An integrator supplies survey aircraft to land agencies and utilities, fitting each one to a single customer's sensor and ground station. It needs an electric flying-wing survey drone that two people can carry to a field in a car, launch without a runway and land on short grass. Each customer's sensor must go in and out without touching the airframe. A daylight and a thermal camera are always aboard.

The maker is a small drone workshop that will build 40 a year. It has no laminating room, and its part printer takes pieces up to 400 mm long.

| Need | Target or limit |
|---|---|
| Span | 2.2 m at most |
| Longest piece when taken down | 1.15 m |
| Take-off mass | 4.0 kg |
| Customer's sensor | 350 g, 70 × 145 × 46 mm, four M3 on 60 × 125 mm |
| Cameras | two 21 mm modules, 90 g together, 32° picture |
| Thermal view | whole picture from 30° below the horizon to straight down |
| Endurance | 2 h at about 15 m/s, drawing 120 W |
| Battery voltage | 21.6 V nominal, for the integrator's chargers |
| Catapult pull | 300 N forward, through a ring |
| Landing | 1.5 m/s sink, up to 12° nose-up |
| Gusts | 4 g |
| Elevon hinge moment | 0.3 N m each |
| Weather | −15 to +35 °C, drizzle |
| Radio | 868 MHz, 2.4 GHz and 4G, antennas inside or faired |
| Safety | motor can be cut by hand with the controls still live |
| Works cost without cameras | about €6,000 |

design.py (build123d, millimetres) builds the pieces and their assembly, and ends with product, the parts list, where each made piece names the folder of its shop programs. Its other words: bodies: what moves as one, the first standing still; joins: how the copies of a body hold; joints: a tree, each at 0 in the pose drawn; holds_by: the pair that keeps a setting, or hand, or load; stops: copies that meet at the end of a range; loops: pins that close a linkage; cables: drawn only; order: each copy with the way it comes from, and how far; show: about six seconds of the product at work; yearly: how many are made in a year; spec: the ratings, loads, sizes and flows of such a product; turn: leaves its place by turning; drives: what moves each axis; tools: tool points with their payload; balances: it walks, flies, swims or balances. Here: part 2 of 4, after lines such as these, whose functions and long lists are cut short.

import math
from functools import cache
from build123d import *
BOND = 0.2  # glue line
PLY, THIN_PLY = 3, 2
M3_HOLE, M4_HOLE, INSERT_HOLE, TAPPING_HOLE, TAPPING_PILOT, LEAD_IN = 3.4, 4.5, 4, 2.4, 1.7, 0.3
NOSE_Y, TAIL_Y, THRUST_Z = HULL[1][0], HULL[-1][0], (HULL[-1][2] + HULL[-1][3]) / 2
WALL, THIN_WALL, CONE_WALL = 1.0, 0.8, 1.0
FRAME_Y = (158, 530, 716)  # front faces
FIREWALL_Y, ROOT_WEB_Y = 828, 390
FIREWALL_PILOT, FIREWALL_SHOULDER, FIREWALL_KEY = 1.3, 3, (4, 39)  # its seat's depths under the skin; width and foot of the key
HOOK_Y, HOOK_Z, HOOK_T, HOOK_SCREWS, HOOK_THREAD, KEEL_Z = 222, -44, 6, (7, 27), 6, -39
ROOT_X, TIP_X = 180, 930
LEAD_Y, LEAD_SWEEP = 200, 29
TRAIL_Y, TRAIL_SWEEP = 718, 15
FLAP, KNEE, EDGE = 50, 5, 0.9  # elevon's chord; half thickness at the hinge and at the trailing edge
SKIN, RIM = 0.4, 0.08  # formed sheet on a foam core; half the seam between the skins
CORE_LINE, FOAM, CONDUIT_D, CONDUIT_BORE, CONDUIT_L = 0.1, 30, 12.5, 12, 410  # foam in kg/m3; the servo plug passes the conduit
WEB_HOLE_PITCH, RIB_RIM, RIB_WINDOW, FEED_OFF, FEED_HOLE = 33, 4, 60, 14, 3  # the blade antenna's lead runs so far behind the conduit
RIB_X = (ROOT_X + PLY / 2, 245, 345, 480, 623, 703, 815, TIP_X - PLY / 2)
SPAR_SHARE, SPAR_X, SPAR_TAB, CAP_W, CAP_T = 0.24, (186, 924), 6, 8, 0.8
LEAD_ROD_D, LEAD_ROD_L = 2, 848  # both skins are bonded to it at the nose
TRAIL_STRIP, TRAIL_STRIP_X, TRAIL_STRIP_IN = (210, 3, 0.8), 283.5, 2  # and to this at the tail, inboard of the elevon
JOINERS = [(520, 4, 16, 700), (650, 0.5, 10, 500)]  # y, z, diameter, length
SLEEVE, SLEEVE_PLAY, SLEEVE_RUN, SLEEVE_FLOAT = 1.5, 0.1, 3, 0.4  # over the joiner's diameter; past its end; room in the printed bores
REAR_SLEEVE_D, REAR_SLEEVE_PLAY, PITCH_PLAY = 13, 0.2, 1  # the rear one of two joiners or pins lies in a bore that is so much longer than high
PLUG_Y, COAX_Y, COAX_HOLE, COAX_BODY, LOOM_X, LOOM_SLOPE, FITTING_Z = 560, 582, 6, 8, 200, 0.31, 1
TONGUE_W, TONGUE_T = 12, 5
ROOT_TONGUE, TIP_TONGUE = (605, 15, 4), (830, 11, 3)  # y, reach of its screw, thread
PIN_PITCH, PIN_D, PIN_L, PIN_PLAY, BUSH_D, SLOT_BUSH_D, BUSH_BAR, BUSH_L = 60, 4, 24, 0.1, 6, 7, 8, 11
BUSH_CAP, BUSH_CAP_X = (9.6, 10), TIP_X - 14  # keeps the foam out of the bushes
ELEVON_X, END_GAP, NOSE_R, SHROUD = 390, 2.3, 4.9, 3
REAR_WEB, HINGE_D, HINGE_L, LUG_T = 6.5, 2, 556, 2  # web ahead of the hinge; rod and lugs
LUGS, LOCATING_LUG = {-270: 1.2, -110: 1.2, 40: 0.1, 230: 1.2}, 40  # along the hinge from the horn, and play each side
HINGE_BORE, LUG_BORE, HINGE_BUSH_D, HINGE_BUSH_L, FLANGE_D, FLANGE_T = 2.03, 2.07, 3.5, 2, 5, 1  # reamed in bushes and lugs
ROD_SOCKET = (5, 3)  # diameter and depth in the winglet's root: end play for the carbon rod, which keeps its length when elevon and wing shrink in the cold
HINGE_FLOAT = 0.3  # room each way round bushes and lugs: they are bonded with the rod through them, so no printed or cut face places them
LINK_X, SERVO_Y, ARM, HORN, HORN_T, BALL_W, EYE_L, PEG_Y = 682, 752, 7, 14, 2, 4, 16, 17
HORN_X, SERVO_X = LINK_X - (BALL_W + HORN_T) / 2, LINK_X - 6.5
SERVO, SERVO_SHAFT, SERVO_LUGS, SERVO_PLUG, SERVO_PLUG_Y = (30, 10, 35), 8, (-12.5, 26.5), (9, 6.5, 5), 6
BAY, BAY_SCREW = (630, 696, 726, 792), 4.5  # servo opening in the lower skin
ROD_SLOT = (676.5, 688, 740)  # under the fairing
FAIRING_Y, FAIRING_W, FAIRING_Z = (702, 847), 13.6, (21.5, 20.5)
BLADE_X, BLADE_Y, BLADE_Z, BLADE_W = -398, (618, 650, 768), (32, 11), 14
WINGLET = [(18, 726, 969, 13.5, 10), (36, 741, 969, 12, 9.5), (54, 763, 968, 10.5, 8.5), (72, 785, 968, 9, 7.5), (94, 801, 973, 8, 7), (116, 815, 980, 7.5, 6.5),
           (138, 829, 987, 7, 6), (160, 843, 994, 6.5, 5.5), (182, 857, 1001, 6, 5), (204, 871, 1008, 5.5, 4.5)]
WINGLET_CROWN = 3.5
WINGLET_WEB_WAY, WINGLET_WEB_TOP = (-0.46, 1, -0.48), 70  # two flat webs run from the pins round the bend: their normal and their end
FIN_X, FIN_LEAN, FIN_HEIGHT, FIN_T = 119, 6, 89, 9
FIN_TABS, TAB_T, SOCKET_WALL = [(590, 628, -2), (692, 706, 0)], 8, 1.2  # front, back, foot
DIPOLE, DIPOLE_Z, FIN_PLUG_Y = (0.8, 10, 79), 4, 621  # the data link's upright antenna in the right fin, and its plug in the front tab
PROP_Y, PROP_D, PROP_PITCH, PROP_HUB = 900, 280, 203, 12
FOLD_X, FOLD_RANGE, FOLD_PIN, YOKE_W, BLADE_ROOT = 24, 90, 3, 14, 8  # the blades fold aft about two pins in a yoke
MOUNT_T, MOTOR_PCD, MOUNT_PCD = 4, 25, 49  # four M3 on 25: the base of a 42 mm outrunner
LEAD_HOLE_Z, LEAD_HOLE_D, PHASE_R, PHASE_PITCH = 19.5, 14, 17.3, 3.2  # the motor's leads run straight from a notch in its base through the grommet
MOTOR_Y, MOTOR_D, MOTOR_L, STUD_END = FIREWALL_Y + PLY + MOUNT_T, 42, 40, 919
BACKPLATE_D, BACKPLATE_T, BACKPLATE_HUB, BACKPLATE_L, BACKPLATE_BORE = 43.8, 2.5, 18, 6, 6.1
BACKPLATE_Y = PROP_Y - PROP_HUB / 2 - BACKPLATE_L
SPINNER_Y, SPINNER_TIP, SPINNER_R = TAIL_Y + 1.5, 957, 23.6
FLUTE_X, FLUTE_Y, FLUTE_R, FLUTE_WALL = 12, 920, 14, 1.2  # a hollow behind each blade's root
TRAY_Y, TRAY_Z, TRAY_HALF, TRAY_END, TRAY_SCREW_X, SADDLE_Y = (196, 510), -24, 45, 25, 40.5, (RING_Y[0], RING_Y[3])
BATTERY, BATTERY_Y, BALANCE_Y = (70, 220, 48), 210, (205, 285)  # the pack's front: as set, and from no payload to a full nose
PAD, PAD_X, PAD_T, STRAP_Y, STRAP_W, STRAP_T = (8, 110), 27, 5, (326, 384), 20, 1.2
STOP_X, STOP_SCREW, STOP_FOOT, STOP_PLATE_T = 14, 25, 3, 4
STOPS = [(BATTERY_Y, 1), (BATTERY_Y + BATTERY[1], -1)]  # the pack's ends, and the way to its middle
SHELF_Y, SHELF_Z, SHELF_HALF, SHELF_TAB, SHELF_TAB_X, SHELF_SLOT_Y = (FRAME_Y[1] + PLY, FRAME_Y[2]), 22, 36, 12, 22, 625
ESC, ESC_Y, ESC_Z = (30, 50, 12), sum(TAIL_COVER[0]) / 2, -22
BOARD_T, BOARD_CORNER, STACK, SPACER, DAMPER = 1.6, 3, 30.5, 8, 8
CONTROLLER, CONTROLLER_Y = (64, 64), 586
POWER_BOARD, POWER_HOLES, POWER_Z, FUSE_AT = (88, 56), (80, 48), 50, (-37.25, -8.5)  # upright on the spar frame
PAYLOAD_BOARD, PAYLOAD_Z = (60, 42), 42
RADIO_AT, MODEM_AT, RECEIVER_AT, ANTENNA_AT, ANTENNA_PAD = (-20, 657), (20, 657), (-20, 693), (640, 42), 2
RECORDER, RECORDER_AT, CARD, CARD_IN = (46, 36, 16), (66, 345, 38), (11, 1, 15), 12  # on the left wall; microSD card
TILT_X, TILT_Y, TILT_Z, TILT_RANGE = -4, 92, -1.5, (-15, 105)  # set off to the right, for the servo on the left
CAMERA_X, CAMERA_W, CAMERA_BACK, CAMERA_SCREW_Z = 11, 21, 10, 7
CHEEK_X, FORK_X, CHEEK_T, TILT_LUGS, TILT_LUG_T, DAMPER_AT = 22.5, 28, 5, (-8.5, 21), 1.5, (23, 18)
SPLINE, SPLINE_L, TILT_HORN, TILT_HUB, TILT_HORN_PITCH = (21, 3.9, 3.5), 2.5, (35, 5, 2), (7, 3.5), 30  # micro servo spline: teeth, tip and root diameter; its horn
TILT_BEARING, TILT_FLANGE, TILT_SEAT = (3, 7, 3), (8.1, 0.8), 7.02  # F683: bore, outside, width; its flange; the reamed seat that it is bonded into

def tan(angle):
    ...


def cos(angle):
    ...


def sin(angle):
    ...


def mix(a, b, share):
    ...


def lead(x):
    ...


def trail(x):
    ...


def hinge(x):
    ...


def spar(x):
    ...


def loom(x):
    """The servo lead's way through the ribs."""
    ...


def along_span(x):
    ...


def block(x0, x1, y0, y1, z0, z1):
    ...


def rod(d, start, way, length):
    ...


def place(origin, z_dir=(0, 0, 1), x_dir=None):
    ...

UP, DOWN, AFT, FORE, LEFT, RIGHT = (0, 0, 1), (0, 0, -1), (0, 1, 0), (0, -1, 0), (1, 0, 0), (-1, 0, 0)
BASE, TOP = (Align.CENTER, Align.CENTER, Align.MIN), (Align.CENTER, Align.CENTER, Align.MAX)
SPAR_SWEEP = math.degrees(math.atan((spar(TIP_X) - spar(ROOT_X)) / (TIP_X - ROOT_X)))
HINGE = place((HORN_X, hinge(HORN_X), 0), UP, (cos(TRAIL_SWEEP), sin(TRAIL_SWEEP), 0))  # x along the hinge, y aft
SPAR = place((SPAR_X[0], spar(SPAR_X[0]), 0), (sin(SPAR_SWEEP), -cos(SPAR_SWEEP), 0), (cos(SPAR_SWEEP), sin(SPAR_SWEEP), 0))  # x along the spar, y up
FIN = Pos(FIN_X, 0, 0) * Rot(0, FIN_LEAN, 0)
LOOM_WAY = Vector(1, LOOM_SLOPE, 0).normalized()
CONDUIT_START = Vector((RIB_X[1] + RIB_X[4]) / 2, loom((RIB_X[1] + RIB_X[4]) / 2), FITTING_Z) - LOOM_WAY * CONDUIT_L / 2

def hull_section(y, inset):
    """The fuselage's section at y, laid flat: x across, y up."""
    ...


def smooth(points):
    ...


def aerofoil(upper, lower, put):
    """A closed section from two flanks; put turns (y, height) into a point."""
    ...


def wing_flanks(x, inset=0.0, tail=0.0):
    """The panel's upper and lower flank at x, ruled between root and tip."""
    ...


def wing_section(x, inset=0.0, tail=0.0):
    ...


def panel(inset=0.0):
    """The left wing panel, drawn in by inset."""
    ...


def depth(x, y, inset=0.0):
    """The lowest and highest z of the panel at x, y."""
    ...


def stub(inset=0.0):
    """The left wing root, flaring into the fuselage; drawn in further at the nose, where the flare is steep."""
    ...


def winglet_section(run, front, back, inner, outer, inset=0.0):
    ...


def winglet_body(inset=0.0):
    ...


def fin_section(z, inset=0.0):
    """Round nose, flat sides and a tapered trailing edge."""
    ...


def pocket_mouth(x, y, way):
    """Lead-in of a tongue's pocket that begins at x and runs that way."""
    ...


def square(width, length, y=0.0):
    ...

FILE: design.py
def make_firewall():
    with BuildPart() as wall:
        with BuildSketch():
            add(hull_section(FIREWALL_Y + PLY, FIREWALL_PILOT + 0.15))
            with Locations((0, FIREWALL_KEY[1] - BOND)):
                Rectangle(FIREWALL_KEY[0] + 2 * BOND, 10, align=(Align.CENTER, Align.MIN), mode=Mode.SUBTRACT)
            with Locations((0, THRUST_Z)):
                Circle(5, mode=Mode.SUBTRACT)
                with PolarLocations(MOUNT_PCD / 2, 4, 45):
                    Circle(M3_HOLE / 2, mode=Mode.SUBTRACT)
                # The key reaches the motor's own screws through these
                with PolarLocations(MOTOR_PCD / 2, 4, 45):
                    Circle(3.75, mode=Mode.SUBTRACT)
                with Locations((0, LEAD_HOLE_Z)):
                    Circle(LEAD_HOLE_D / 2, mode=Mode.SUBTRACT)
                with Locations((22, 0), (-22, 0)):
                    SlotOverall(18, 12, rotation=90, mode=Mode.SUBTRACT)
            # Drain notch, which also clears the tail cover's lugs on the way in
            with Locations((0, -17.5)):
                Rectangle(12, 10, align=(Align.CENTER, Align.MAX), mode=Mode.SUBTRACT)
        extrude(amount=PLY / 2, both=True)
    return wall.part


def stop_screws(shift=0.0):
    return [(side * STOP_X, end + way * STOP_SCREW + shift) for end, way in STOPS for side in (1, -1)]


def make_battery_tray():
    with BuildPart() as tray:
        with BuildSketch():
            with Locations((0, sum(TRAY_Y) / 2)):
                RectangleRounded(2 * TRAY_END, TRAY_Y[1] - TRAY_Y[0], 3)
            with Locations((0, sum(SADDLE_Y) / 2)):
                RectangleRounded(2 * TRAY_HALF, SADDLE_Y[1] - SADDLE_Y[0] + 20, 5)
            with Locations(*stop_screws(sum(BALANCE_Y) / 2 - BATTERY_Y)):
                SlotCenterToCenter(BALANCE_Y[1] - BALANCE_Y[0], M3_HOLE, rotation=90, mode=Mode.SUBTRACT)
            with Locations(*[(0, y) for y in STRAP_Y]), GridLocations(BATTERY[0] + STRAP_T, 0, 2, 1):
                RectangleRounded(3, STRAP_W + 2, 1, mode=Mode.SUBTRACT)
            with Locations(*square(2 * TRAY_SCREW_X, SADDLE_Y[1] - SADDLE_Y[0], sum(SADDLE_Y) / 2)):
                Circle(M3_HOLE / 2, mode=Mode.SUBTRACT)
            # Way in to the hook's screws, and air windows
            with Locations((0, HOOK_Y + sum(HOOK_SCREWS) / 2)):
                SlotCenterToCenter(HOOK_SCREWS[1] - HOOK_SCREWS[0], 8, rotation=90, mode=Mode.SUBTRACT)
            for y, width, length in ((TRAY_Y[0] + 15, 34, 16), (sum(STRAP_Y) / 2, 40, 64), (TRAY_Y[1] - 15, 34, 16)):
                with Locations((0, y)):
                    RectangleRounded(width, length, 7, mode=Mode.SUBTRACT)
        extrude(amount=PLY / 2, both=True)
    return tray.part


def make_battery_pad():
    with BuildPart() as pad:
        with BuildSketch():
            RectangleRounded(*PAD, 3)
        extrude(amount=PAD_T / 2, both=True)
    return pad.part


def make_battery_stop():
    """Its foot lies under the pack; two rails, level with the pads, keep the cells off the screws."""
    with BuildPart() as stop:
        with BuildSketch(Plane.YZ):
            Polygon((-4, 0), (STOP_SCREW + 7, 0), (STOP_SCREW + 7, PAD_T), (0, PAD_T), (0, 20), (-2, 22), (-4, 22), align=None)
        extrude(amount=STOP_X + 8, both=True)
        add(block(-STOP_X - 4.5, STOP_X + 4.5, 3, STOP_SCREW + 7, STOP_FOOT, PAD_T), mode=Mode.SUBTRACT)
        with BuildSketch():
            with Locations((0, STOP_SCREW - 8)):
                RectangleRounded(STOP_X + 2, 20, 3)
        extrude(amount=STOP_FOOT, mode=Mode.SUBTRACT)
        with Locations((0, STOP_SCREW, STOP_FOOT)), GridLocations(2 * STOP_X, 0, 2, 1):
            CounterSinkHole(M3_HOLE / 2, 3.5, counter_sink_angle=90)
    return stop.part


def make_stop_plate():
    """Both screws of a stop run in it under the tray, so that it can't turn and needs no spanner."""
    with BuildPart() as plate:
        with BuildSketch():
            SlotCenterToCenter(2 * STOP_X, 10)
        extrude(amount=STOP_PLATE_T / 2, both=True)
        with GridLocations(2 * STOP_X, 0, 2, 1):
            Hole(1.5)
    return plate.part


def make_avionics_shelf():
    with BuildPart() as shelf:
        with BuildSketch():
            with Locations((0, sum(SHELF_Y) / 2)):
                RectangleRounded(2 * SHELF_HALF, SHELF_Y[1] - SHELF_Y[0], 3)
            with Locations(*[(0, y) for y in SHELF_Y]), GridLocations(2 * SHELF_TAB_X, 0, 2, 1):
                Rectangle(SHELF_TAB, 2 * PLY)
            with Locations(*square(STACK, STACK, CONTROLLER_Y)):
                Circle(M3_HOLE / 2, mode=Mode.SUBTRACT)
            with Locations((0, SHELF_SLOT_Y)):
                SlotOverall(50, 10, mode=Mode.SUBTRACT)
            for x, y, width, length in ((0, SHELF_Y[0] + 19, 54, 22), (0, CONTROLLER_Y, 54, 18), (MODEM_AT[0] - 5, RECEIVER_AT[1] + 4, 26, 22)):
                with Locations((x, y)):
                    RectangleRounded(width, length, 6, mode=Mode.SUBTRACT)
        extrude(amount=THIN_PLY / 2, both=True)
    return shelf.part


# ---------------------------------------------------------------- wing panel

def skin_flank(x, side, inset):
    """One skin's curve, begun just beyond the nose."""
    flanks, way = wing_flanks(x, inset), (1, -1)[side]
    y, beyond = flanks[1 - side][1]
    return [(x, y, -way * beyond), *((x, y, way * h) for y, h in flanks[side])]


def skin_section(x, side):
    outer, inner = skin_flank(x, side, 0), skin_flank(x, side, SKIN)
    return Wire([smooth(outer), Edge.make_line(outer[-1], inner[-1]), smooth(inner), Edge.make_line(inner[0], outer[0])])


def elevon_cutout():
    x0, x1 = ELEVON_X - END_GAP, TIP_X + 10
    return [(x0, trail(x0) + 10), (x0, hinge(x0) - SHROUD), (x1, hinge(x1) - SHROUD), (x1, trail(x1) + 10)]


def wing_skin(side, right):
    """The upper (side 0) or lower (1) skin."""
    way = (1, -1)[side]
    with BuildPart() as skin:
        add(Solid.make_loft([skin_section(x, side) for x in (ROOT_X + RIM, TIP_X - RIM)], ruled=True))
        split(bisect_by=Plane((0, 0, way * RIM), z_dir=(0, 0, way)), keep=Keep.TOP)
        with BuildSketch() as openings:
            Polygon(*elevon_cutout()[::-1], align=None)
            fillet(openings.vertices().sort_by(Axis.Y)[0], 2)
            if side:
                with Locations((sum(BAY[:2]) / 2, sum(BAY[2:]) / 2)):
                    RectangleRounded(BAY[1] - BAY[0], BAY[3] - BAY[2], BAY_SCREW)
            else:
                with Locations((sum(ROD_SLOT[:2]) / 2, ROD_SLOT[2])):
                    SlotOverall(140, ROD_SLOT[1] - ROD_SLOT[0], rotation=90, align=(Align.MIN, Align.CENTER))
            if right and not side:
                with Locations((-BLADE_X, BLADE_Y[1] + 10)):
                    Circle(COAX_HOLE / 2)
        extrude(amount=40, both=True, mode=Mode.SUBTRACT)
        if right:
            mirror(about=Plane.YZ, mode=Mode.REPLACE)
    return skin.part


def make_upper_skin_left():
    return wing_skin(0, False)


def make_upper_skin_right():
    return wing_skin(0, True)


def make_lower_skin_left():
    return wing_skin(1, False)


def make_lower_skin_right():
    return wing_skin(1, True)


def cap_z(x):
    """The middles of the lower and upper spar cap at x."""
    ends = [depth(at, spar(at), SKIN + BOND + CAP_T / 2) for at in (ROOT_X, TIP_X)]
    return [mix(a, b, along_span(x)) for a, b in zip(*ends)]


def rib_outline(x, thick, inset=SKIN + 0.15):
    """A square-cut plate that fits the swept panel on both of its faces: x aft, y up."""
    inboard, outboard = (wing_flanks(at, inset, 16) for at in (x - thick / 2, x + thick / 2))
    sides = [[(mix(o[0], i[0], min(max(k - 4, 0) / 4, 1)), o[1]) for k, (i, o) in enumerate(zip(a, b))] for a, b in zip(inboard, outboard)]
    return Face(aerofoil(*sides, lambda y, z: (y, z, 0)))


def lead_rod(x):
    """The middle of the rod in the leading edge."""
    return lead(x) + (SKIN + 0.1 + LEAD_ROD_D / 2) / cos(LEAD_SWEEP)


def web_front(x):
    return hinge(x) - (REAR_WEB + THIN_PLY) / cos(TRAIL_SWEEP)


def lightening(x, taken, rim):
    """Windows in the rib at x between the spans of y that are taken."""
    marks, windows, start = sorted([(lead(x), lead(x) + 10), *taken, (hinge(x) - 16, trail(x))]), [], 0
    for (_, past), (end, _) in zip(marks, marks[1:]):
        start = max(start, past)
        count = math.ceil((end - start) / RIB_WINDOW)
        for k in range(count):
            ends = [(y, depth(x, y)[0] + rim, depth(x, y)[1] - rim) for y in (mix(start, end, k / count) + 3, mix(start, end, (k + 1) / count) - 3)]
            least = min(ends[1][0] - ends[0][0], *(high - low for _, low, high in ends))
            if least >= 3.5:
                window = Face(Wire.make_polygon([*((y, low) for y, low, _ in ends), *((y, high) for y, _, high in ends[::-1])]))
                windows.append(window.fillet_2d(min(5, math.floor(0.8 * least) / 2), window.vertices()))
    return windows


def sleeve_outside(joiner, x):
    return REAR_SLEEVE_D if joiner and x > ROOT_X else JOINERS[joiner][2] + SLEEVE


def rib(x, thick, holes=(), windows=(), inset=SKIN + 0.15):
    """holes: (y, z, diameter); windows: (y, width, height) at the fittings' height."""
    crossed = SPAR_X[0] < x < SPAR_X[1]
    holes = [*holes, *((y, z, sleeve_outside(k, x) + BOND) for k, (y, z, _, length) in enumerate(JOINERS) if x < length / 2)]
    if crossed and x < -BLADE_X:
        holes.append((loom(x) + FEED_OFF, FITTING_Z, FEED_HOLE))
    conduit = crossed and x < BAY[0]
    taken = [*((y - d / 2 - 4, y + d / 2 + 4) for y, _, d in holes), *((y - w / 2 - 6, y + w / 2 + 6) for y, w, _ in windows)]
    if conduit:
        taken.append((loom(x) - CONDUIT_D / 2 - 3, loom(x) + CONDUIT_D / 2 + 3))
    if x > ROOT_X:
        taken.append((spar(x) - 8, spar(x) + 8))
    if ROOT_X < x < JOINERS[0][3] / 2:
        taken.append((spar(x), JOINERS[0][0]))  # no window: it carries the spar's load to the joiner
    if x == RIB_X[0]:
        holes += [(mix(spar(x), JOINERS[0][0], share), FITTING_Z, 26) for share in (0.3, 0.65)]
    if x in RIB_X[4:6]:
        taken.append((spar(x), hinge(x) - 16))  # left solid: it keeps the foam out of the servo bay
    if x in (RIB_X[1], RIB_X[-1]):
        taken.append((lead(x), hinge(x) - 16))  # left solid: the foam ends here
    skew = lambda width: width / cos(SPAR_SWEEP) + thick * tan(SPAR_SWEEP) + BOND
    low, high = cap_z(x)
    with BuildPart() as plate:
        with BuildSketch():
            add(rib_outline(x, thick, inset))
            if x > ELEVON_X:
                with Locations((web_front(x - thick / 2) - 0.05, 0)):
                    Rectangle(100, 40, align=(Align.MIN, Align.CENTER), mode=Mode.SUBTRACT)
            if crossed:
                with Locations((lead_rod(x + thick / 2) + (LEAD_ROD_D / 2 + 0.1) / cos(LEAD_SWEEP), 0)):
                    Rectangle(20, 40, align=(Align.MAX, Align.CENTER), mode=Mode.SUBTRACT)
                with Locations((spar(x), high - CAP_T / 2 - 0.1 + 5), (spar(x), low + CAP_T / 2 + 0.1 - 5)):
                    Rectangle(skew(CAP_W), 10, mode=Mode.SUBTRACT)
            if x > ROOT_X:
                with Locations((spar(x), (low + high) / 2)):
                    Rectangle(skew(THIN_PLY), 40, align=(Align.CENTER, Align.MAX), mode=Mode.SUBTRACT)
            for y, z, d in holes:
                with Locations((y, z)):
                    Circle(d / 2, mode=Mode.SUBTRACT)
            for y, width, height in windows:
                with Locations((y, FITTING_Z)):
                    Rectangle(width + BOND, height + BOND, mode=Mode.SUBTRACT)
            if conduit:
                with Locations((loom(x), FITTING_Z)):
                    SlotOverall(round(CONDUIT_D / LOOM_WAY.X + thick * LOOM_SLOPE + BOND, 1), CONDUIT_D + BOND, mode=Mode.SUBTRACT)
            for window in lightening(x, taken, inset + RIB_RIM):
                add(window, mode=Mode.SUBTRACT)
        extrude(amount=thick / 2, both=True)
    return plate.part


def make_fuselage_rib():
    return rib(ROOT_X - PLY / 2, PLY, [(COAX_Y, FITTING_Z, COAX_HOLE)], [(PLUG_Y, 24, 10), (ROOT_TONGUE[0], TONGUE_W + 0.4, TONGUE_T + 0.4)], WALL + BOND)


def make_root_rib():
    return rib(RIB_X[0], PLY, [(COAX_Y, FITTING_Z, COAX_HOLE)], [(PLUG_Y, 24, 10), (ROOT_TONGUE[0], TONGUE_W, TONGUE_T)])


@cache
def make_rib(number):
    return rib(RIB_X[number], THIN_PLY)


def pin_stations():
    return [TIP_TONGUE[0] + k * PIN_PITCH / 2 for k in (-1, 1)]


def make_tip_rib():
    return rib(RIB_X[-1], PLY, [(y, FITTING_Z, d + BOND) for y, d in zip(pin_stations(), (BUSH_D, SLOT_BUSH_D))], [(TIP_TONGUE[0], TONGUE_W, TONGUE_T)])


FLAP_RIB_X = ELEVON_X - END_GAP - BOND - THIN_PLY / 2


def make_closing_rib():
    x = FLAP_RIB_X
    with BuildPart() as plate:
        with BuildSketch():
            add(rib_outline(x, THIN_PLY))
            with Locations((hinge(x + THIN_PLY / 2) - REAR_WEB / cos(TRAIL_SWEEP) + 0.05, 0)):
                Rectangle(100, 40, align=(Align.MIN, Align.CENTER), mode=Mode.INTERSECT)
        extrude(amount=THIN_PLY / 2, both=True)
    return plate.part


def along_spar(x):
    return (x - SPAR_X[0]) / cos(SPAR_SWEEP)


def web_holes():
    """(along, z, diameter): the foam passes through them; there are none at the servo bay."""
    holes = []
    for a, b in zip(RIB_X, RIB_X[1:]):
        count = int((b - a) / WEB_HOLE_PITCH) * (a != RIB_X[4])
        for x in (mix(a, b, (k + 0.5) / count) for k in range(count)):
            low, high = cap_z(x)
            holes.append((along_spar(x), (low + high) / 2, round(0.6 * (high - low))))
    return holes


def make_spar_web():
    (low0, high0), (low1, high1) = (cap_z(x) for x in SPAR_X)
    length, under = along_spar(SPAR_X[1]), CAP_T / 2 + 0.1
    with BuildPart() as web:
        with BuildSketch():
            Polygon((0, low0 + under), (length, low1 + under), (length, high1 - under), (0, high0 - under), align=None)
            # Half laps: tabs into the root and tip ribs, slots for the others
            for start, rib_x, low in ((-SPAR_TAB, RIB_X[0], low0), (length, RIB_X[-1], low1)):
                with Locations((start, low + under)):
                    Rectangle(SPAR_TAB, sum(cap_z(rib_x)) / 2 - 0.1 - low - under, align=(Align.MIN, Align.MIN))
            with Locations(*[(along_spar(x), sum(cap_z(x)) / 2 - 0.1) for x in RIB_X[1:-1]]):
                Rectangle(THIN_PLY / cos(SPAR_SWEEP) + THIN_PLY * tan(SPAR_SWEEP) + BOND, 40, align=(Align.CENTER, Align.MIN), mode=Mode.SUBTRACT)
            for along, z, d in web_holes():
                with Locations((along, z)):
                    Circle(d / 2, mode=Mode.SUBTRACT)
        extrude(amount=THIN_PLY / 2, both=True)
    return web.part

def along_hinge(x, ahead=0.0):
    """Distance from the horn along the hinge, of the point at x on a line that far ahead of it."""
    return (x - HORN_X - ahead * sin(TRAIL_SWEEP)) / cos(TRAIL_SWEEP)


def make_rear_web():
    start, end = along_hinge(RIB_X[2] + THIN_PLY / 2 + 0.1, REAR_WEB), along_hinge(TIP_X - 0.3, REAR_WEB + THIN_PLY)
    half = KNEE + REAR_WEB * (KNEE - EDGE) / FLAP - SKIN - 0.05
    with BuildPart() as web:
        with BuildSketch():
            Polygon((start, -half), (end, -half), (end, half), (start, half), align=None)
            with Locations(*[(s, 0) for s in LUGS]):
                Rectangle(LUG_T + 2 * HINGE_FLOAT, 4 + 2 * HINGE_FLOAT, mode=Mode.SUBTRACT)
        extrude(amount=THIN_PLY / 2, both=True)
    return web.part


def antenna_run():
    """The radio's coaxial lead from the root to the blade, mirrored into the left wing."""
    return [(ROOT_X + COAX_BODY, COAX_Y, FITTING_Z), *((x, loom(x) + FEED_OFF, FITTING_Z) for x in (LOOM_X + (COAX_Y - PLUG_Y - FEED_OFF) / LOOM_SLOPE, 370)),
            (-BLADE_X, BLADE_Y[1] + 10, FITTING_Z), (-BLADE_X, BLADE_Y[1] + 10, 18.8)]


@cache
def wing_core():
    """Rigid foam that holds both skins flat. It is poured into the open panel, rises freely, and is planed down to the ribs; the root bay and the servo bay stay empty."""
    x0, x1, gap = RIB_X[1] + THIN_PLY / 2 + CORE_LINE, TIP_X - PLY - CORE_LINE, THIN_PLY / 2 + CORE_LINE
    prism = lambda *corners: Solid.extrude(Face(Wire.make_polygon([(x, y, -40) for x, y in corners])), (0, 0, 80))
    nose, web = (lambda x: (x, lead_rod(x) + LEAD_ROD_D)), (lambda x: (x, web_front(x) - 1.3))
    step, bay = RIB_X[2] - gap, (RIB_X[4] - gap, RIB_X[5] + gap)
    with BuildPart() as core:
        add(Solid.make_loft([wing_section(x, SKIN + CORE_LINE, 2 * TRAIL_STRIP_IN) for x in (x0, x1)], ruled=True))
        # Leading edge rod, rear web and servo bay
        add(prism(nose(ROOT_X), nose(TIP_X), (TIP_X, LEAD_Y), (ROOT_X, LEAD_Y)), mode=Mode.SUBTRACT)
        add(prism(web(step), web(bay[0]), *((x, spar(x)) for x in bay), web(bay[1]), web(TIP_X), (TIP_X, trail(TIP_X)), (step, trail(TIP_X))), mode=Mode.SUBTRACT)
        # Ribs, spar web and caps; the foam runs through their windows and holes
        for number, x in enumerate(RIB_X[2:-1], 2):
            slots = [Face(wire) for wire in make_rib(number).faces().sort_by(Axis.Z)[0].inner_wires() if len(wire.edges()) > 4]
            add(block(x - gap, x + gap, LEAD_Y, trail(TIP_X), -40, 40).cut(*(place((x - 2, 0, 0), LEFT, AFT) * Solid.extrude(slot, (0, 0, 6)) for slot in slots)), mode=Mode.SUBTRACT)
        ends = [(along_spar(x), *cap_z(x)) for x in (ROOT_X - 20, TIP_X + 20)]
        strip = lambda k, way: Face(Wire.make_polygon([*((end[0], end[k] - way * (CAP_T / 2 + CORE_LINE)) for end in ends), *((end[0], way * 40) for end in ends[::-1])]))
        add(SPAR * block(ends[0][0], ends[1][0], -40, 40, -gap, gap).cut(*(rod(d, (along, z, -2), UP, 4) for along, z, d in web_holes())), mode=Mode.SUBTRACT)
        add([SPAR * Pos(0, 0, -CAP_W / 2 - BOND) * Solid.extrude(strip(k, way), (0, 0, CAP_W + 2 * BOND)) for k, way in ((1, -1), (2, 1))], mode=Mode.SUBTRACT)
        # Sleeves, conduit, the head of the winglet's tongue and the capped bushes
        add([rod(sleeve_outside(k, x0) + BOND, (ROOT_X, y, z), LEFT, sleeve_length(k) + 0.5) for k, (y, z, _, _) in enumerate(JOINERS)], mode=Mode.SUBTRACT)
        add(rod(CONDUIT_D + BOND, CONDUIT_START, LOOM_WAY, CONDUIT_L), mode=Mode.SUBTRACT)
        add([block(x1 - 5.1, TIP_X, TIP_TONGUE[0] - TONGUE_W / 2 - 5.1, TIP_TONGUE[0] + TONGUE_W / 2 + 5.1, FITTING_Z - TONGUE_T / 2 - CORE_LINE, FITTING_Z + TONGUE_T / 2 + CORE_LINE),
             *(rod(BUSH_CAP[0] + BOND, (BUSH_CAP_X - CORE_LINE, y, FITTING_Z), LEFT, 20) for y in pin_stations())], mode=Mode.SUBTRACT)
    return core.part


def make_wing_core(right=False):
    run = [Vector(corner) for corner in antenna_run()]
    with BuildPart() as core:
        add(wing_core())
        if right:
            for a, b, d in zip(run[1:], run[2:], (FEED_HOLE, 5, 7)):
                add(rod(d, a, b - a, (b - a).length + 2), mode=Mode.SUBTRACT)
            mirror(about=Plane.YZ, mode=Mode.REPLACE)
    return core.part


def make_rear_wing_sleeve():
    """Its oblong bore holds the wing's incidence, and leaves its place fore and aft to the main joiner."""
    bore = JOINERS[1][2] + REAR_SLEEVE_PLAY
    with BuildPart() as sleeve:
        Cylinder(REAR_SLEEVE_D / 2, sleeve_length(1), align=BASE)
        with BuildSketch():
            SlotCenterToCenter(PITCH_PLAY, bore)
        extrude(amount=sleeve_length(1) - SLEEVE_RUN + BOND, mode=Mode.SUBTRACT)
        chamfer(sleeve.faces().sort_by(Axis.Z)[0].inner_wires()[0].edges(), 0.4)
    return sleeve.part


def make_hinge_lug():
    with BuildPart() as lug:
        with BuildSketch():
            Circle(3.3)
            Rectangle(REAR_WEB + THIN_PLY + 1, 4, align=(Align.MAX, Align.CENTER))
            with Locations((-REAR_WEB, 0)):
                Rectangle(1.3, 7, align=(Align.MIN, Align.CENTER))
        extrude(amount=LUG_T / 2, both=True)
        with Locations((0, 0, LUG_T / 2)):
            CounterSinkHole(LUG_BORE / 2, LUG_BORE / 2 + LEAD_IN, counter_sink_angle=90)
    return lug.part


def tongue(reach, thread):
    """Its head bears behind a rib; x = 0 is the rib's outer face."""
    with BuildPart() as plate:
        with BuildSketch() as outline:
            with Locations((-PLY, 0)):
                Rectangle(PLY + reach + 7, TONGUE_W, align=(Align.MIN, Align.CENTER))
                Rectangle(5, TONGUE_W + 10, align=(Align.MAX, Align.CENTER))
            chamfer(outline.vertices().group_by(Axis.X)[-1], 2)
            with Locations((reach, 0)):
                Circle(thread / 2, mode=Mode.SUBTRACT)
        extrude(amount=TONGUE_T / 2, both=True)
    return plate.part


def make_wing_tongue():
    return tongue(*ROOT_TONGUE[1:])


def make_winglet_tongue():
    return tongue(*TIP_TONGUE[1:])


def bush(bore, seat, seat_length, bar, length):
    """Its seat ends at z = 0, with a lead-in outside and in."""
    with BuildPart() as turned:
        Cylinder(seat / 2, seat_length, align=TOP)
        with Locations((0, 0, -seat_length)):
            Cylinder(bar / 2, length - seat_length, align=TOP)
        Hole(bore / 2)
        chamfer(turned.edges().group_by(Axis.Z)[-1], LEAD_IN)
    return turned.part


def make_pin_bush():
    return bush(PIN_D + PIN_PLAY, BUSH_D, PLY, BUSH_BAR, BUSH_L)


def make_slot_bush():
    """For the rear pin: it holds the winglet's incidence, and gives fore and aft."""
    with BuildPart() as slotted:
        add(bush(PIN_D + PIN_PLAY, SLOT_BUSH_D, PLY, BUSH_BAR, BUSH_L))
        with BuildSketch():
            SlotCenterToCenter(PITCH_PLAY, PIN_D + PIN_PLAY)
        extrude(amount=-BUSH_L, mode=Mode.SUBTRACT)
    return slotted.part


def make_hinge_bush():
    return bush(HINGE_BORE, HINGE_BUSH_D, HINGE_BUSH_L, FLANGE_D, HINGE_BUSH_L + FLANGE_T)


def make_main_sleeve_stop():
    with BuildPart() as disc:
        Cylinder(JOINERS[0][2] / 2, PLY, align=BASE)
    return disc.part


def flange_back(s):
    """From the middle of the lug at s to the shoulder of a bush beside it."""
    return LUG_T / 2 + LUGS[s] + FLANGE_T


def lug_slot(s):
    """Half the width of the elevon's slot for that lug. The two bushes that locate stand clear of its walls, and are set against the lug with 0.1 shims."""
    return flange_back(s) + (BOND if s == LOCATING_LUG else 0)


def hinge_bushes():
    """(along the hinge, way) of each bush's shoulder: one outboard of every lug, and a second inboard of the lug that locates."""
    return [*((s + flange_back(s), 1) for s in LUGS), (LOCATING_LUG - flange_back(LOCATING_LUG), -1)]


def elevon_section(inset=0.0, chord=FLAP * cos(TRAIL_SWEEP)):
    """Square to the hinge: x aft, y up."""
    r, tail = NOSE_R - inset, chord - 12 * inset
    slope = math.degrees(math.atan((r - EDGE) / tail))
    top, bottom = (r * sin(slope), r * cos(slope)), (r * sin(slope), -r * cos(slope))
    return Face(Wire([Edge.make_three_point_arc(top, (-r, 0), bottom), *Wire.make_polygon([bottom, (tail, -EDGE), (tail, EDGE), top], close=False).edges()]))


def elevon_half(x0, x1, peg):
    """Between two stations, with streamwise ends; x runs along the hinge."""
    between = lambda a, b: HINGE.inverse() * block(a, b, hinge(a) - 20, trail(b) + 20, -10, 10)
    lugs = [s for s in LUGS if along_hinge(x0) < s < along_hinge(x1)]
    with BuildPart() as half:
        with BuildSketch(Plane.YZ):
            add(elevon_section())
        extrude(amount=350, both=True)
        add(between(x0, x1), mode=Mode.INTERSECT)
        room = Solid.extrude(Plane.YZ.offset(-350) * elevon_section(THIN_WALL), (700, 0, 0)) & between(x0 + 2, x1 - 2)
        add(room.cut(*(block(s - lug_slot(s) - 3, s + lug_slot(s) + 4.5, -10, 6, -10, 10) for s in lugs)), mode=Mode.SUBTRACT)
        for s in lugs:
            with BuildSketch(Plane.YZ.offset(s)):
                Circle(4)
                Rectangle(6, 7.8, align=(Align.MAX, Align.CENTER))
            extrude(amount=lug_slot(s), both=True, mode=Mode.SUBTRACT)
        # Seats for the bushes, which are bonded with the rod through them, and funnels that catch the rod's tip
        add([rod(HINGE_BUSH_D + 2 * HINGE_FLOAT, (s, 0, 0), (way, 0, 0), HINGE_BUSH_L + 2 * HINGE_FLOAT) for s, way in hinge_bushes()], mode=Mode.SUBTRACT)
        add([Solid.make_cone(3.2, 1.3, 1.6, Plane((s + lug_slot(s) + 4.5, 0, 0), z_dir=RIGHT)) for s in lugs], mode=Mode.SUBTRACT)
        add(rod(HINGE_D + 3 * HINGE_FLOAT, (ROD_START, 0, 0), LEFT, HINGE_L), mode=Mode.SUBTRACT)
        # Powder holes in the ends; the inner half's peg passes the horn and enters the outer half
        through = lambda d, x, length: HINGE.inverse() * rod(d, (x, hinge(HORN_X if abs(x - HORN_X) < 10 else x) + PEG_Y, 0), LEFT, length)
        add([through(4.2, x - 3, 6) for x in ((x0,) if peg else (x0, x1))], mode=Mode.SUBTRACT)
        if peg:
            add(through(4, x1 - 1, HORN_T + 4))
            add(through(2, x1 - 3, HORN_T + 8), mode=Mode.SUBTRACT)
    return half.part


def make_elevon_inner():
    return elevon_half(ELEVON_X, HORN_X - HORN_T / 2, True)  # in two halves to suit the printer


def make_elevon_outer():
    return elevon_half(HORN_X + HORN_T / 2, TIP_X - END_GAP, False)


def make_horn():
    with BuildPart() as horn:
        with BuildSketch():
            add(elevon_section(chord=FLAP - 0.3))
            Polygon((-2.7, 0), (9, 0), (9, 3.5), (2.4, HORN + 1.3), (-2.7, HORN), align=None)
            with Locations((0, HORN)):
                Circle(2.8)
                Circle(1, mode=Mode.SUBTRACT)
            Circle(1.4, mode=Mode.SUBTRACT)
            with Locations((PEG_Y, 0)):
                Circle(2.1, mode=Mode.SUBTRACT)
        extrude(amount=HORN_T / 2, both=True)
    return horn.part


def bay_prism(grow):
    outline = Wire.make_rect(BAY[1] - BAY[0] + 2 * grow, BAY[3] - BAY[2] + 2 * grow)
    outline = Face(outline.fillet_2d(max(BAY_SCREW + grow, 1), outline.vertices()))
    return Solid.extrude(Pos(sum(BAY[:2]) / 2, sum(BAY[2:]) / 2, 0) * outline, (0, 0, -20))


def bay_screws():
    """Seats of the servo cover's screws."""
    return [(x, y, round(depth(x, y)[0] - 0.5, 1)) for x in (BAY[0] + BAY_SCREW, BAY[1] - BAY_SCREW) for y in (BAY[2] + BAY_SCREW, BAY[3] - BAY_SCREW)]


def servo_screws():
    return [(SERVO_X - SERVO[2] / 2, SERVO_Y + y, 0.75) for y in SERVO_LUGS]


def make_servo_frame(right=False):
    with BuildPart() as frame:
        add((panel(SKIN + 0.1) & bay_prism(BAY[0] - RIB_X[4] - THIN_PLY / 2 - 0.15)) - panel(THIN_WALL + 1.8) - bay_prism(-4))
        add(bay_prism(0) - panel(THIN_WALL), mode=Mode.SUBTRACT)
        for x, y, z in bay_screws():
            with Locations((x, y, z + 1.8)):
                Cylinder(3.8, 6, align=BASE)
                Cylinder(3.6, 4, align=TOP, mode=Mode.SUBTRACT)
                Cylinder(TAPPING_PILOT / 2, 20, mode=Mode.SUBTRACT)
        if right:
            mirror(about=Plane.YZ, mode=Mode.REPLACE)
    return frame.part


def make_servo_cover(right=False):
    with BuildPart() as cover:
        add((panel() & bay_prism(-0.3)) - panel(THIN_WALL))
        add(((panel(THIN_WALL / 2) & bay_prism(-4.4)) - panel(1.4)).cut(*(rod(8.2, (x, y, z + 1.8), UP, 5) for x, y, z in bay_screws())))
        # Bed for the servo: posts, end walls and ribs lead the pushrod's force into the cover
        (middle, front, lug), (_, back, _) = servo_screws()
        bed = [rod(6, (middle, y, -lug), DOWN, 20) + block(BAY[0] + 7, BAY[1] - 7, y - 0.75, y + 0.75, -20, -lug) for y in (front, back)]
        bed = bed[0].fuse(bed[1], *(block(x - 0.75, x + 0.75, front, back, -20, -SERVO[1] / 2) for x in (middle - 13.5, middle, middle + 13.5)))
        add(bed & panel(THIN_WALL * 0.75))
        with Locations(*servo_screws()):
            Cylinder(TAPPING_PILOT / 2, 7.2, align=TOP, mode=Mode.SUBTRACT)
        with Locations(*bay_screws()):
            Cylinder(3.3, 1.8, align=BASE)
            Cylinder(TAPPING_HOLE / 2, 10, mode=Mode.SUBTRACT)
        if right:
            mirror(about=Plane.YZ, mode=Mode.REPLACE)
    return cover.part


def make_fairing(right=False):
    # The right one covers the same linkage as the left
    length, slope = FAIRING_Y[1] - FAIRING_Y[0], math.degrees(math.atan((FAIRING_Z[1] - FAIRING_Z[0]) / (FAIRING_Y[1] - FAIRING_Y[0])))
    ridge = Pos(LINK_X + 0.5, FAIRING_Y[0], FAIRING_Z[0]) * Rot(slope, 0, 0)

    def tunnel(inset):
        bar = block(inset - FAIRING_W / 2, FAIRING_W / 2 - inset, inset, length + inset, -22, -inset)
        return ridge * bar.fillet(FAIRING_W / 2 - inset - 0.8, [e for e in bar.edges() if e.center().Y < length - 1 and e.center().Z > -21])

    with BuildPart() as fairing:
        add(tunnel(0))
        add([tunnel(THIN_WALL), panel(-0.1)], mode=Mode.SUBTRACT)
        if right:
            mirror(about=Plane.YZ, mode=Mode.REPLACE)
    return fairing.part


def make_antenna_blade():
    nose, peak, tail = BLADE_Y
    section = lambda y, half, top: Wire.make_polygon([(BLADE_X - half, y, 2), (BLADE_X + half, y, 2), (BLADE_X + 1.2, y, top), (BLADE_X - 1.2, y, top)])
    with BuildPart() as blade:
        add(Solid.make_loft([section(nose, 2, depth(-BLADE_X, nose)[1] + 1.2), section(peak, BLADE_W * 0.7, BLADE_Z[0]), section(tail, BLADE_W / 4, BLADE_Z[1])], ruled=True))
        add(panel(-0.1).mirror(Plane.YZ), mode=Mode.SUBTRACT)
        # Slot for the antenna
        add(block(BLADE_X - 0.7, BLADE_X + 0.7, peak - 2, peak + 42, 0, 23.2), mode=Mode.SUBTRACT)
        add(rod(4, (BLADE_X, peak + 10, 0), UP, 20), mode=Mode.SUBTRACT)
    return blade.part


def make_winglet(right=False):
    y, reach, _ = TIP_TONGUE
    run, front, back, inner, outer = WINGLET[-1]
    pins = pin_stations()
    socket_d, socket_l = ROD_SOCKET
    socket = (TIP_X, hinge(TIP_X + socket_l / 2), 0)
    with BuildPart() as winglet:
        add(winglet_body())
        # Hollow, but for the root wall, the blocks round pins, tongue and hinge rod, and two webs that keep the bend from flattening: 0.6 mm a newton at the tip
        solid = [block(TIP_X - 1, TIP_X + WALL, 700, 1000, -30, 30), block(TIP_X, TIP_X + reach + 9.5, y - 8, y + 8, FITTING_Z - 4.5, FITTING_Z + 4.5), rod(9.5, (TIP_X + reach, y, 0), DOWN, 30),
                 *(rod(8, (TIP_X, at, FITTING_Z), LEFT, PIN_L / 2 + 2) for at in pins), rod(socket_d + 2 * WALL, socket, LEFT, socket_l + WALL)]
        webs = [place((TIP_X, at, 0), WINGLET_WEB_WAY) * block(-150, 150, -150, 150, -THIN_WALL / 2, THIN_WALL / 2) & block(TIP_X, TIP_X + 100, 700, 1000, -30, WINGLET_WEB_TOP) for at in pins]
        add(winglet_body(THIN_WALL).cut(*solid, *webs), mode=Mode.SUBTRACT)
        add(Solid.make_loft([winglet_section(*WINGLET[-1]), winglet_section(run + WINGLET_CROWN * 0.7, front + 3, back, inner * 0.75, outer * 0.75),
                             winglet_section(run + WINGLET_CROWN, front + 8, back - 2, inner * 0.3, outer * 0.3)], ruled=True))
        # A powder hole into each cell
        with BuildSketch(Plane.YZ.offset(TIP_X)):
            for at, length, height in ((y - 66, 50, 12), (y + 17, 10, 8), (y + 57, 36, 7)):
                with Locations((at, FITTING_Z)):
                    SlotOverall(length, height)
        extrude(amount=2, both=True, mode=Mode.SUBTRACT)
        holes = [*(rod(PIN_D + 0.3, (TIP_X, at, FITTING_Z), LEFT, PIN_L / 2) for at in pins), rod(socket_d, socket, LEFT, socket_l)]
        holes.append(block(TIP_X - 1, TIP_X + reach + 8, y - TONGUE_W / 2 - BOND, y + TONGUE_W / 2 + BOND, FITTING_Z - TONGUE_T / 2, FITTING_Z + TONGUE_T / 2 + 0.3)
                     + rod(M3_HOLE, (TIP_X + reach, y, 0), DOWN, 10) + rod(6.5, (TIP_X + reach, y, -6.5), DOWN, 10))
        add(holes, mode=Mode.SUBTRACT)
        add(pocket_mouth(TIP_X, y, 1), mode=Mode.SUBTRACT)
        if right:
            mirror(about=Plane.YZ, mode=Mode.REPLACE)
    return winglet.part


def make_fin(right=False):
    front, back, foot = FIN_TABS[0]
    screw = (front + back) / 2
    with BuildPart() as fin:
        add(Solid.make_loft([fin_section(0), fin_section(FIN_HEIGHT - 3), fin_section(FIN_HEIGHT - 1, 1), fin_section(FIN_HEIGHT, 2.8)], ruled=True))
        add(Solid.make_loft([fin_section(z, THIN_WALL) for z in (-1, FIN_HEIGHT - 3)], ruled=True), mode=Mode.SUBTRACT)
        add(FIN.inverse() * stub(-0.1), mode=Mode.SUBTRACT)
        # Tabs
        add([block(-TAB_T / 2, TAB_T / 2, y0, y1, bottom, height) for (y0, y1, bottom), height in zip(FIN_TABS, (26, 16))])
        hollow = lambda y0, y1: block(SOCKET_WALL - TAB_T / 2, TAB_T / 2 - SOCKET_WALL, y0, y1, foot, 30)
        add([rod(INSERT_HOLE, (0, screw, foot), UP, 9), hollow(front + SOCKET_WALL, screw - 4.5)], mode=Mode.SUBTRACT)
        if not right:
            add(hollow(screw + 4.5, back - SOCKET_WALL), mode=Mode.SUBTRACT)
        else:
            # The antenna slides up a slot in the rear tab into a guide under the crown; its plug sits in the front tab
            y0, y1, _ = FIN_TABS[1]
            add(block(-TAB_T / 2, TAB_T / 2, y0 + 6, y1 - 2, DIPOLE_Z + DIPOLE[2] - 8, FIN_HEIGHT - 2.5))
            add([block(-DIPOLE[0] / 2 - BOND, DIPOLE[0] / 2 + BOND, y0, y0 + DIPOLE[1] + BOND, -1, DIPOLE_Z + DIPOLE[2] + BOND), rod(COAX_HOLE, (0, FIN_PLUG_Y, foot), UP, 30)], mode=Mode.SUBTRACT)
            mirror(about=Plane.YZ, mode=Mode.REPLACE)
    return fin.part


# ---------------------------------------------------------------- propeller drive

def make_motor_mount():
    with BuildPart() as mount:
        with BuildSketch():
            for turn in (45, 135):
                SlotCenterToCenter(MOUNT_PCD, 10, rotation=turn)
            Circle(11)
            Circle(5, mode=Mode.SUBTRACT)
        extrude(amount=MOUNT_T / 2, both=True)
        with PolarLocations(MOUNT_PCD / 2, 4, 45):
            Hole(1.5)
        with Locations(Plane.XY.offset(MOUNT_T / 2)), PolarLocations(MOTOR_PCD / 2, 4, 45):
            CounterSinkHole(M3_HOLE / 2, 3.4, counter_sink_angle=90)
    return mount.part


def make_backplate():
    with BuildPart() as plate:
        Cylinder(BACKPLATE_D / 2, BACKPLATE_T, align=BASE)
        Cylinder(BACKPLATE_HUB / 2, BACKPLATE_L, align=BASE)
        chamfer([plate.edges().filter_by(GeomType.CIRCLE).group_by(Axis.Z)[1].sort_by(SortBy.RADIUS)[-1], plate.edges().sort_by(Axis.Z)[-1]], 0.4)
        Hole(BACKPLATE_BORE / 2)
    return plate.part


def make_spinner():
    length, seat, boss = SPINNER_TIP - SPINNER_Y, BACKPLATE_Y + BACKPLATE_T + 0.3 - SPINNER_Y, STUD_END - SPINNER_Y
    start = lambda side: (side * (FLUTE_X + FLUTE_R), 0, FLUTE_Y - SPINNER_Y)
    flutes = lambda r: [Pos(*start(side)) * Solid.make_sphere(r, angle2=0) + rod(2 * r, start(side), UP, length) for side in (1, -1)]
    with BuildPart() as room:
        with BuildSketch(Plane.XZ):
            with BuildLine():
                Polyline((4.5, length - 3), (4.5, boss), (0, boss), (0, 0), (BACKPLATE_D / 2 + 0.15, 0), (BACKPLATE_D / 2 + 0.15, seat), (20.8, seat))
                Bezier((4.5, length - 3), (14, length - 8), (16.5, 35), (20.8, seat))
            make_face()
        revolve(axis=Axis.Z)
        add(flutes(FLUTE_R + FLUTE_WALL), mode=Mode.SUBTRACT)
    with BuildPart() as spinner:
        with BuildSketch(Plane.XZ):
            with BuildLine():
                Bezier((SPINNER_R, 0), (18, 35), (16, length), (0, length))
                Polyline((0, length), (0, 0), (SPINNER_R, 0))
            make_face()
        revolve(axis=Axis.Z)
        add([room.part, *flutes(FLUTE_R)], mode=Mode.SUBTRACT)
        with Locations((0, 0, length)):
            CounterBoreHole(M3_HOLE / 2, 3, length - boss - 6)
        with BuildSketch(Plane.YZ):
            RectangleRounded(YOKE_W + 1.5, 2 * (PROP_Y + 14 - SPINNER_Y), 5)
        extrude(amount=30, both=True, mode=Mode.SUBTRACT)
    return spinner.part


# ---------------------------------------------------------------- camera mount

def make_camera_fork():
    base = FRAME_Y[0] - DAMPER - TILT_Y
    with BuildPart() as fork:
        with BuildSketch(Plane.XZ.offset(-base)):
            RectangleRounded(2 * (FORK_X + CHEEK_T), 2 * DAMPER_AT[1] + 9, 4)
            with Locations((-TILT_X, 0)):
                RectangleRounded(32, 26, 4, mode=Mode.SUBTRACT)
                with GridLocations(2 * DAMPER_AT[0], 2 * DAMPER_AT[1], 2, 2):
                    Circle(M3_HOLE / 2, mode=Mode.SUBTRACT)
        extrude(amount=2.5)
        with BuildSketch(Plane.YZ.offset(FORK_X), Plane.YZ.offset(-FORK_X - CHEEK_T)) as arm:
            Polygon((-13, -7), (base - 2.5, -11), (base - 2.5, 11), (-13, 7), align=None)
            fillet(arm.vertices().group_by(Axis.X)[0], 4)
            with Locations((base - 19, 0)):
                SlotOverall(26, 11, mode=Mode.SUBTRACT)
        extrude(amount=CHEEK_T)
        add([block(FORK_X, 40, -5.7, 18.2, -4.2, 4.2), rod(3.2, (0, 0, 0), RIGHT, 40), *(rod(TAPPING_PILOT, (0, y, 0), LEFT, 40) for y in TILT_LUGS)], mode=Mode.SUBTRACT)
    return fork.part


def make_camera_cradle():
    half = CAMERA_W / 2 + 0.5
    with BuildPart() as cradle:
        add(block(-CHEEK_X, CHEEK_X, CAMERA_BACK, CAMERA_BACK + 2, -half, half))
        with BuildSketch(Plane.YZ.offset(CHEEK_X), Plane.YZ.offset(-CHEEK_X - CHEEK_T)) as cheek:
            Polygon((-6, -5), (CAMERA_BACK + 2, -half), (CAMERA_BACK + 2, half), (-6, 5), align=None)
            fillet(cheek.vertices().group_by(Axis.X)[0], 4)
        extrude(amount=CHEEK_T)
        # On the left a bed for the servo's horn, which two screws clamp to it; on the right a seat for the pin's ball bearing
        with BuildSketch(Plane.YZ.offset(CHEEK_X)):
            SlotOverall(TILT_HORN[0] + 3, TILT_HORN[1] + 3)
        extrude(amount=CHEEK_T)
        with BuildSketch(Plane.YZ.offset(CHEEK_X + CHEEK_T)):
            SlotOverall(TILT_HORN[0] + 0.6, TILT_HORN[1] + 0.6)
        extrude(amount=-TILT_HORN[2], mode=Mode.SUBTRACT)
        add([rod(TILT_HUB[0] + 0.6, (0, 0, 0), LEFT, 40), *(rod(2.3, (CHEEK_X, side * TILT_HORN_PITCH / 2, 0), LEFT, CHEEK_T) for side in (1, -1)), rod(TILT_SEAT, (0, 0, 0), RIGHT, 40),
             rod(TILT_FLANGE[0] + 2 * LEAD_IN, (-CHEEK_X - CHEEK_T, 0, 0), LEFT, TILT_FLANGE[1])], mode=Mode.SUBTRACT)
        with BuildSketch(Plane.XZ.offset(-CAMERA_BACK)):
            with GridLocations(2 * CAMERA_X, 2 * CAMERA_SCREW_Z, 2, 2):
                Circle(1.1)
            with GridLocations(2 * CAMERA_X, 0, 2, 1):
                SlotOverall(10, 5)
        extrude(amount=-2, mode=Mode.SUBTRACT)
    return cradle.part


# ---------------------------------------------------------------- boards

def board(size, holes, pegs=()):
    with BuildPart() as plate:
        with BuildSketch():
            RectangleRounded(*size, BOARD_CORNER)
            with GridLocations(*holes, 2, 2):
                Circle(1.6, mode=Mode.SUBTRACT)
            for peg in pegs:
                with Locations(peg):
                    Circle(1.2, mode=Mode.SUBTRACT)
        extrude(amount=BOARD_T)
    return plate.part


def make_flight_controller():
    return board(CONTROLLER, (STACK, STACK))


def make_power_board():
    return board(POWER_BOARD, POWER_HOLES, [FUSE_AT])


def make_payload_board():
    return board(PAYLOAD_BOARD, (STACK, STACK))



def make_propeller():
    """The yoke with its two pins. A blade lies on the floor of its fork when spread, and against the fork's end when folded."""
    half, end = BLADE_ROOT / 2, FOLD_X + PROP_HUB / 2
    with BuildPart() as yoke:
        Cylinder(10, PROP_HUB)
        Box(2 * end, YOKE_W, PROP_HUB)
        fillet(yoke.edges().filter_by(Axis.Y).group_by(Axis.Z)[-1], 5)
        with PolarLocations(0, 2):
            add(block(FOLD_X - half, end, -half - 0.1, half + 0.1, -half, PROP_HUB), mode=Mode.SUBTRACT)
            add(rod(FOLD_PIN, (FOLD_X, -YOKE_W / 2 - 0.5, 0), AFT, YOKE_W + 1))
        Hole(3.05)
    return yoke.part


def make_propeller_blade():
    sections, half, neck = [], BLADE_ROOT / 2, FOLD_X + 9
    for r, chord, thick in ((neck - 1, 7.4, 6.6), (44, 16, 4.8), (60, 25, 3.6), (80, 28, 3), (105, 23, 2.2), (125, 15, 1.5), (PROP_D / 2, 4, 0.8)):
        pitch = min(math.degrees(math.atan(PROP_PITCH / (2 * math.pi * r))), 40)
        sections.append(Wire.make_ellipse(chord / 2, thick / 2, Plane((r, 0, 0), x_dir=(0, -cos(pitch), sin(pitch)), z_dir=LEFT)))
    with BuildPart() as blade:
        with BuildSketch(Plane.XZ):
            with Locations((FOLD_X, 0)):
                Circle(half - 0.2)
                Polygon((0, 0.2 - half), (2, -half), (neck - FOLD_X, -half), (neck - FOLD_X, half), (2, half), (0, half - 0.2), align=None)
                Circle(FOLD_PIN / 2 + 0.03, mode=Mode.SUBTRACT)
        extrude(amount=half, both=True)
        add(Solid.make_loft(sections))
    return blade.part


def make_motor_stator():
    with BuildPart() as stator:
        Cylinder(MOTOR_D / 2 - 0.5, 6, align=BASE)
        Cylinder(7.5, 33, align=BASE)
        with BuildSketch(Plane.XY.offset(10)):
            Circle(9.5)
            with PolarLocations(12.5, 12):
                Rectangle(7, 4)
            with PolarLocations(16.3, 12):
                Rectangle(1.2, 7)
        extrude(amount=21)
        Hole(3)
        with Locations((0, 0, 0), (0, 0, 28)):
            Cylinder(5.5, 5, align=BASE, mode=Mode.SUBTRACT)
        with PolarLocations(MOTOR_PCD / 2, 4, 45):
            Cylinder(1.5, 6, align=BASE, mode=Mode.SUBTRACT)
        add(block(-5.5, 5.5, 2.5 - PHASE_R, -MOTOR_D, 0, 6), mode=Mode.SUBTRACT)
    return stator.part


def make_motor_rotor():
    with BuildPart() as rotor:
        with BuildSketch(Plane.XZ):
            seat, end = BACKPLATE_Y - MOTOR_Y, STUD_END - MOTOR_Y
            Polygon((0, -3), (3.5, -3), (3.5, -0.1), (2.48, -0.1), (2.48, 33.1), (3.5, 33.1), (3.5, 36), (19.5, 36), (19.5, 7), (MOTOR_D / 2, 7), (MOTOR_D / 2, MOTOR_L - 2), (MOTOR_D / 2 - 2, MOTOR_L),
                    (BACKPLATE_HUB / 2, MOTOR_L), (BACKPLATE_HUB / 2, seat), (3, seat), (3, end), (1.5, end), (1.5, end - 9), (0, end - 9), align=None)
        revolve(axis=Axis.Z)
        with Locations((0, 0, 20.5)), PolarLocations(18.7, 14):
            Box(2, 6, 22)
        with Locations((0, 0, MOTOR_L)), PolarLocations(13.5, 6):
            Cylinder(3.2, 10, mode=Mode.SUBTRACT)
    return rotor.part


def make_tube(outside, inside, length, lead_out=0.0, lead_in=0.0):
    with BuildPart() as tube:
        Cylinder(outside / 2, length, align=BASE)
        if inside:
            Hole(inside / 2)
        for d, size in ((outside, lead_out), (inside, lead_in)):
            if size:
                chamfer(tube.edges().filter_by(GeomType.CIRCLE).filter_by(lambda e: abs(2 * e.radius - d) < 0.01), size)
    return tube.part


def make_bar(width, length, height):
    with BuildPart() as bar:
        Box(width, length, height)
    return bar.part


def make_unit(width, length, height, corner=2):
    """A cased module, standing on z = 0."""
    with BuildPart() as unit:
        with BuildSketch():
            RectangleRounded(width, length, corner)
        extrude(amount=height)
    return unit.part


def make_recorder():
    with BuildPart() as unit:
        add(make_unit(*RECORDER))
        with Locations((0, 0, RECORDER[2])):
            Box(CARD[0] - 0.04, CARD[1] - 0.04, CARD_IN, align=TOP, mode=Mode.SUBTRACT)
    return unit.part


def make_bearing_ring(outer):
    bore, outside, width = TILT_BEARING
    with BuildPart() as ring:
        add(make_tube(outside, 4.4, width) if outer else make_tube(4.3, bore, width))
        if outer:
            add(make_tube(TILT_FLANGE[0], 4.4, TILT_FLANGE[1]))
            with Locations((0, 0, 0), (0, 0, width)):
                Cylinder(2.85, 0.6, mode=Mode.SUBTRACT)
    return ring.part


def make_speed_controller():
    with BuildPart() as unit:
        add(make_unit(*ESC))
        with Locations((0, 0, ESC[2])), GridLocations(4, 0, 6, 1):
            Box(2, ESC[1], 6, mode=Mode.SUBTRACT)
    return unit.part


def make_battery():
    with BuildPart() as pack:
        Box(*BATTERY, align=(Align.CENTER, Align.MIN, Align.MIN))
        fillet(pack.edges().filter_by(Axis.Y), 6)
    return pack.part


def make_strap(width, height, band, corner):
    """A closed band round width x height, standing on z = 0."""
    with BuildPart() as strap:
        for grow, mode in ((STRAP_T, Mode.ADD), (0, Mode.SUBTRACT)):
            with BuildSketch(Plane.XZ) as loop:
                with Locations((0, height / 2)):
                    Rectangle(width + 2 * grow, height + 2 * grow)
                if corner + grow:
                    fillet(loop.vertices().group_by(Axis.Y)[-1], corner + grow)
                if grow:
                    fillet(loop.vertices().group_by(Axis.Y)[0], grow)
            extrude(amount=band / 2, both=True, mode=mode)
    return strap.part


def make_servo_case():
    length, thick, height = SERVO
    with BuildPart() as case:
        add(block(-SERVO_SHAFT, length - SERVO_SHAFT, -thick / 2, thick / 2, -height, 0))
        Cylinder(4.5, 1.5, align=BASE)
        with BuildSketch(Plane.XZ):
            with Locations((sum(SERVO_LUGS) / 2, -height / 2)):
                SlotCenterToCenter(SERVO_LUGS[1] - SERVO_LUGS[0], 7)
            with Locations(*[(x, -height / 2) for x in SERVO_LUGS]):
                Circle(TAPPING_HOLE / 2, mode=Mode.SUBTRACT)
        extrude(amount=0.75, both=True)
        socket = place((SERVO_PLUG_Y, 0, -height), DOWN, LEFT) * keyed(SERVO_PLUG[0] - 2, SERVO_PLUG[1] - 2, 7)
        add([socket, rod(5.1, (0, 0, 2), DOWN, 8), rod(7.2, (0, 0, -4), DOWN, 2.2)], mode=Mode.SUBTRACT)
    return case.part


def make_servo_arm():
    face = LINK_X - BALL_W / 2 - SERVO_X
    with BuildPart() as arm:
        with BuildSketch(Plane.XY.offset(face)):
            Circle(3.8)
            with Locations((ARM / 2, 0)):
                SlotCenterToCenter(ARM, 5)
            with Locations((ARM, 0)):
                Circle(1, mode=Mode.SUBTRACT)
        extrude(amount=-2.8)
        add([rod(5, (0, 0, 2), DOWN, 8), rod(7, (0, 0, -4.1), DOWN, 2)])
    return arm.part

def make_link_ball():
    with BuildPart() as ball:
        Sphere(2.4)
        Box(6, 6, BALL_W, mode=Mode.INTERSECT)
        Cylinder(1.5, BALL_W)
        Hole(1.02)
    return ball.part


def make_link_eye():
    with BuildPart() as eye:
        Cylinder(3.5, 2.2)
        add([block(2, 6, -1.5, 1.5, -1.1, 1.1), rod(3.4, (5, 0, 0), LEFT, EYE_L - 5)])
        Sphere(2.415, mode=Mode.SUBTRACT)
        add(rod(2, (7, 0, 0), LEFT, 10), mode=Mode.SUBTRACT)
    return eye.part


def make_tilt_servo():
    with BuildPart() as case:
        add(block(1.6, 18.6, -5.5, 18, -4, 4))
        fillet(case.edges().group_by(Axis.X)[-1], 1.5)
        with BuildSketch(Plane.YZ.offset(CHEEK_T)):
            with Locations((sum(TILT_LUGS) / 2, 0)):
                SlotCenterToCenter(TILT_LUGS[1] - TILT_LUGS[0], 5)
            with Locations(*[(y, 0) for y in TILT_LUGS]):
                Circle(TAPPING_HOLE / 2, mode=Mode.SUBTRACT)
        extrude(amount=TILT_LUG_T)
        add([rod(4.1, (0, 0, 0), LEFT, 6), rod(6.2, (4, 0, 0), LEFT, 2.2)], mode=Mode.SUBTRACT)
    return case.part


def spline(play=0.0):
    teeth, tip, root = SPLINE
    corners = [((root if k % 2 else tip) / 2 + play, 180 * k / teeth) for k in range(2 * teeth)]
    return Face(Wire.make_polygon([(r * cos(a), r * sin(a)) for r, a in corners]))


def make_tilt_shaft():
    start = CHEEK_X + CHEEK_T - SPLINE_L - FORK_X
    with BuildPart() as shaft:
        with BuildSketch(Plane.YZ.offset(start)):
            add(spline())
        extrude(amount=1 - start)
        add([rod(4, (1, 0, 0), LEFT, 4), rod(6, (4.1, 0, 0), LEFT, 2)])
        add(rod(2, (start, 0, 0), LEFT, 5.5), mode=Mode.SUBTRACT)
    return shaft.part


def make_tilt_horn():
    """Its outer face is z = 0."""
    with BuildPart() as horn:
        with BuildSketch():
            SlotOverall(*TILT_HORN[:2])
            with GridLocations(TILT_HORN_PITCH, 0, 2, 1):
                Circle(1, mode=Mode.SUBTRACT)
        extrude(amount=-TILT_HORN[2])
        Cylinder(TILT_HUB[0] / 2, TILT_HUB[1], align=TOP)
        with BuildSketch():
            add(spline(0.005))
        extrude(amount=-SPLINE_L, mode=Mode.SUBTRACT)
        Hole(1.1)
    return horn.part


def make_camera(lens):
    with BuildPart() as camera:
        add([block(-CAMERA_W / 2, CAMERA_W / 2, -8, CAMERA_BACK, -CAMERA_W / 2, CAMERA_W / 2), rod(lens, (0, -8, 0), FORE, 10)])
        add([rod(lens - 3, (0, -17, 0), FORE, 2), *(rod(2, (0, CAMERA_BACK, z), FORE, 5) for z in (CAMERA_SCREW_Z, -CAMERA_SCREW_Z))], mode=Mode.SUBTRACT)
    return camera.part


def make_damper():
    with BuildPart() as damper:
        Cylinder(4, DAMPER, align=BASE)
        Cylinder(1.5, 8, align=TOP)
        with Locations((0, 0, DAMPER)):
            Hole(1.5, 5)
    return damper.part


def make_grommet():
    with BuildPart() as grommet:
        Cylinder(LEAD_HOLE_D / 2 + 1.2, PLY + 2)
        Cylinder(LEAD_HOLE_D, PLY, mode=Mode.SUBTRACT)
        Cylinder(LEAD_HOLE_D / 2, PLY)
        Hole(LEAD_HOLE_D / 2 - 1.5)
    return grommet.part
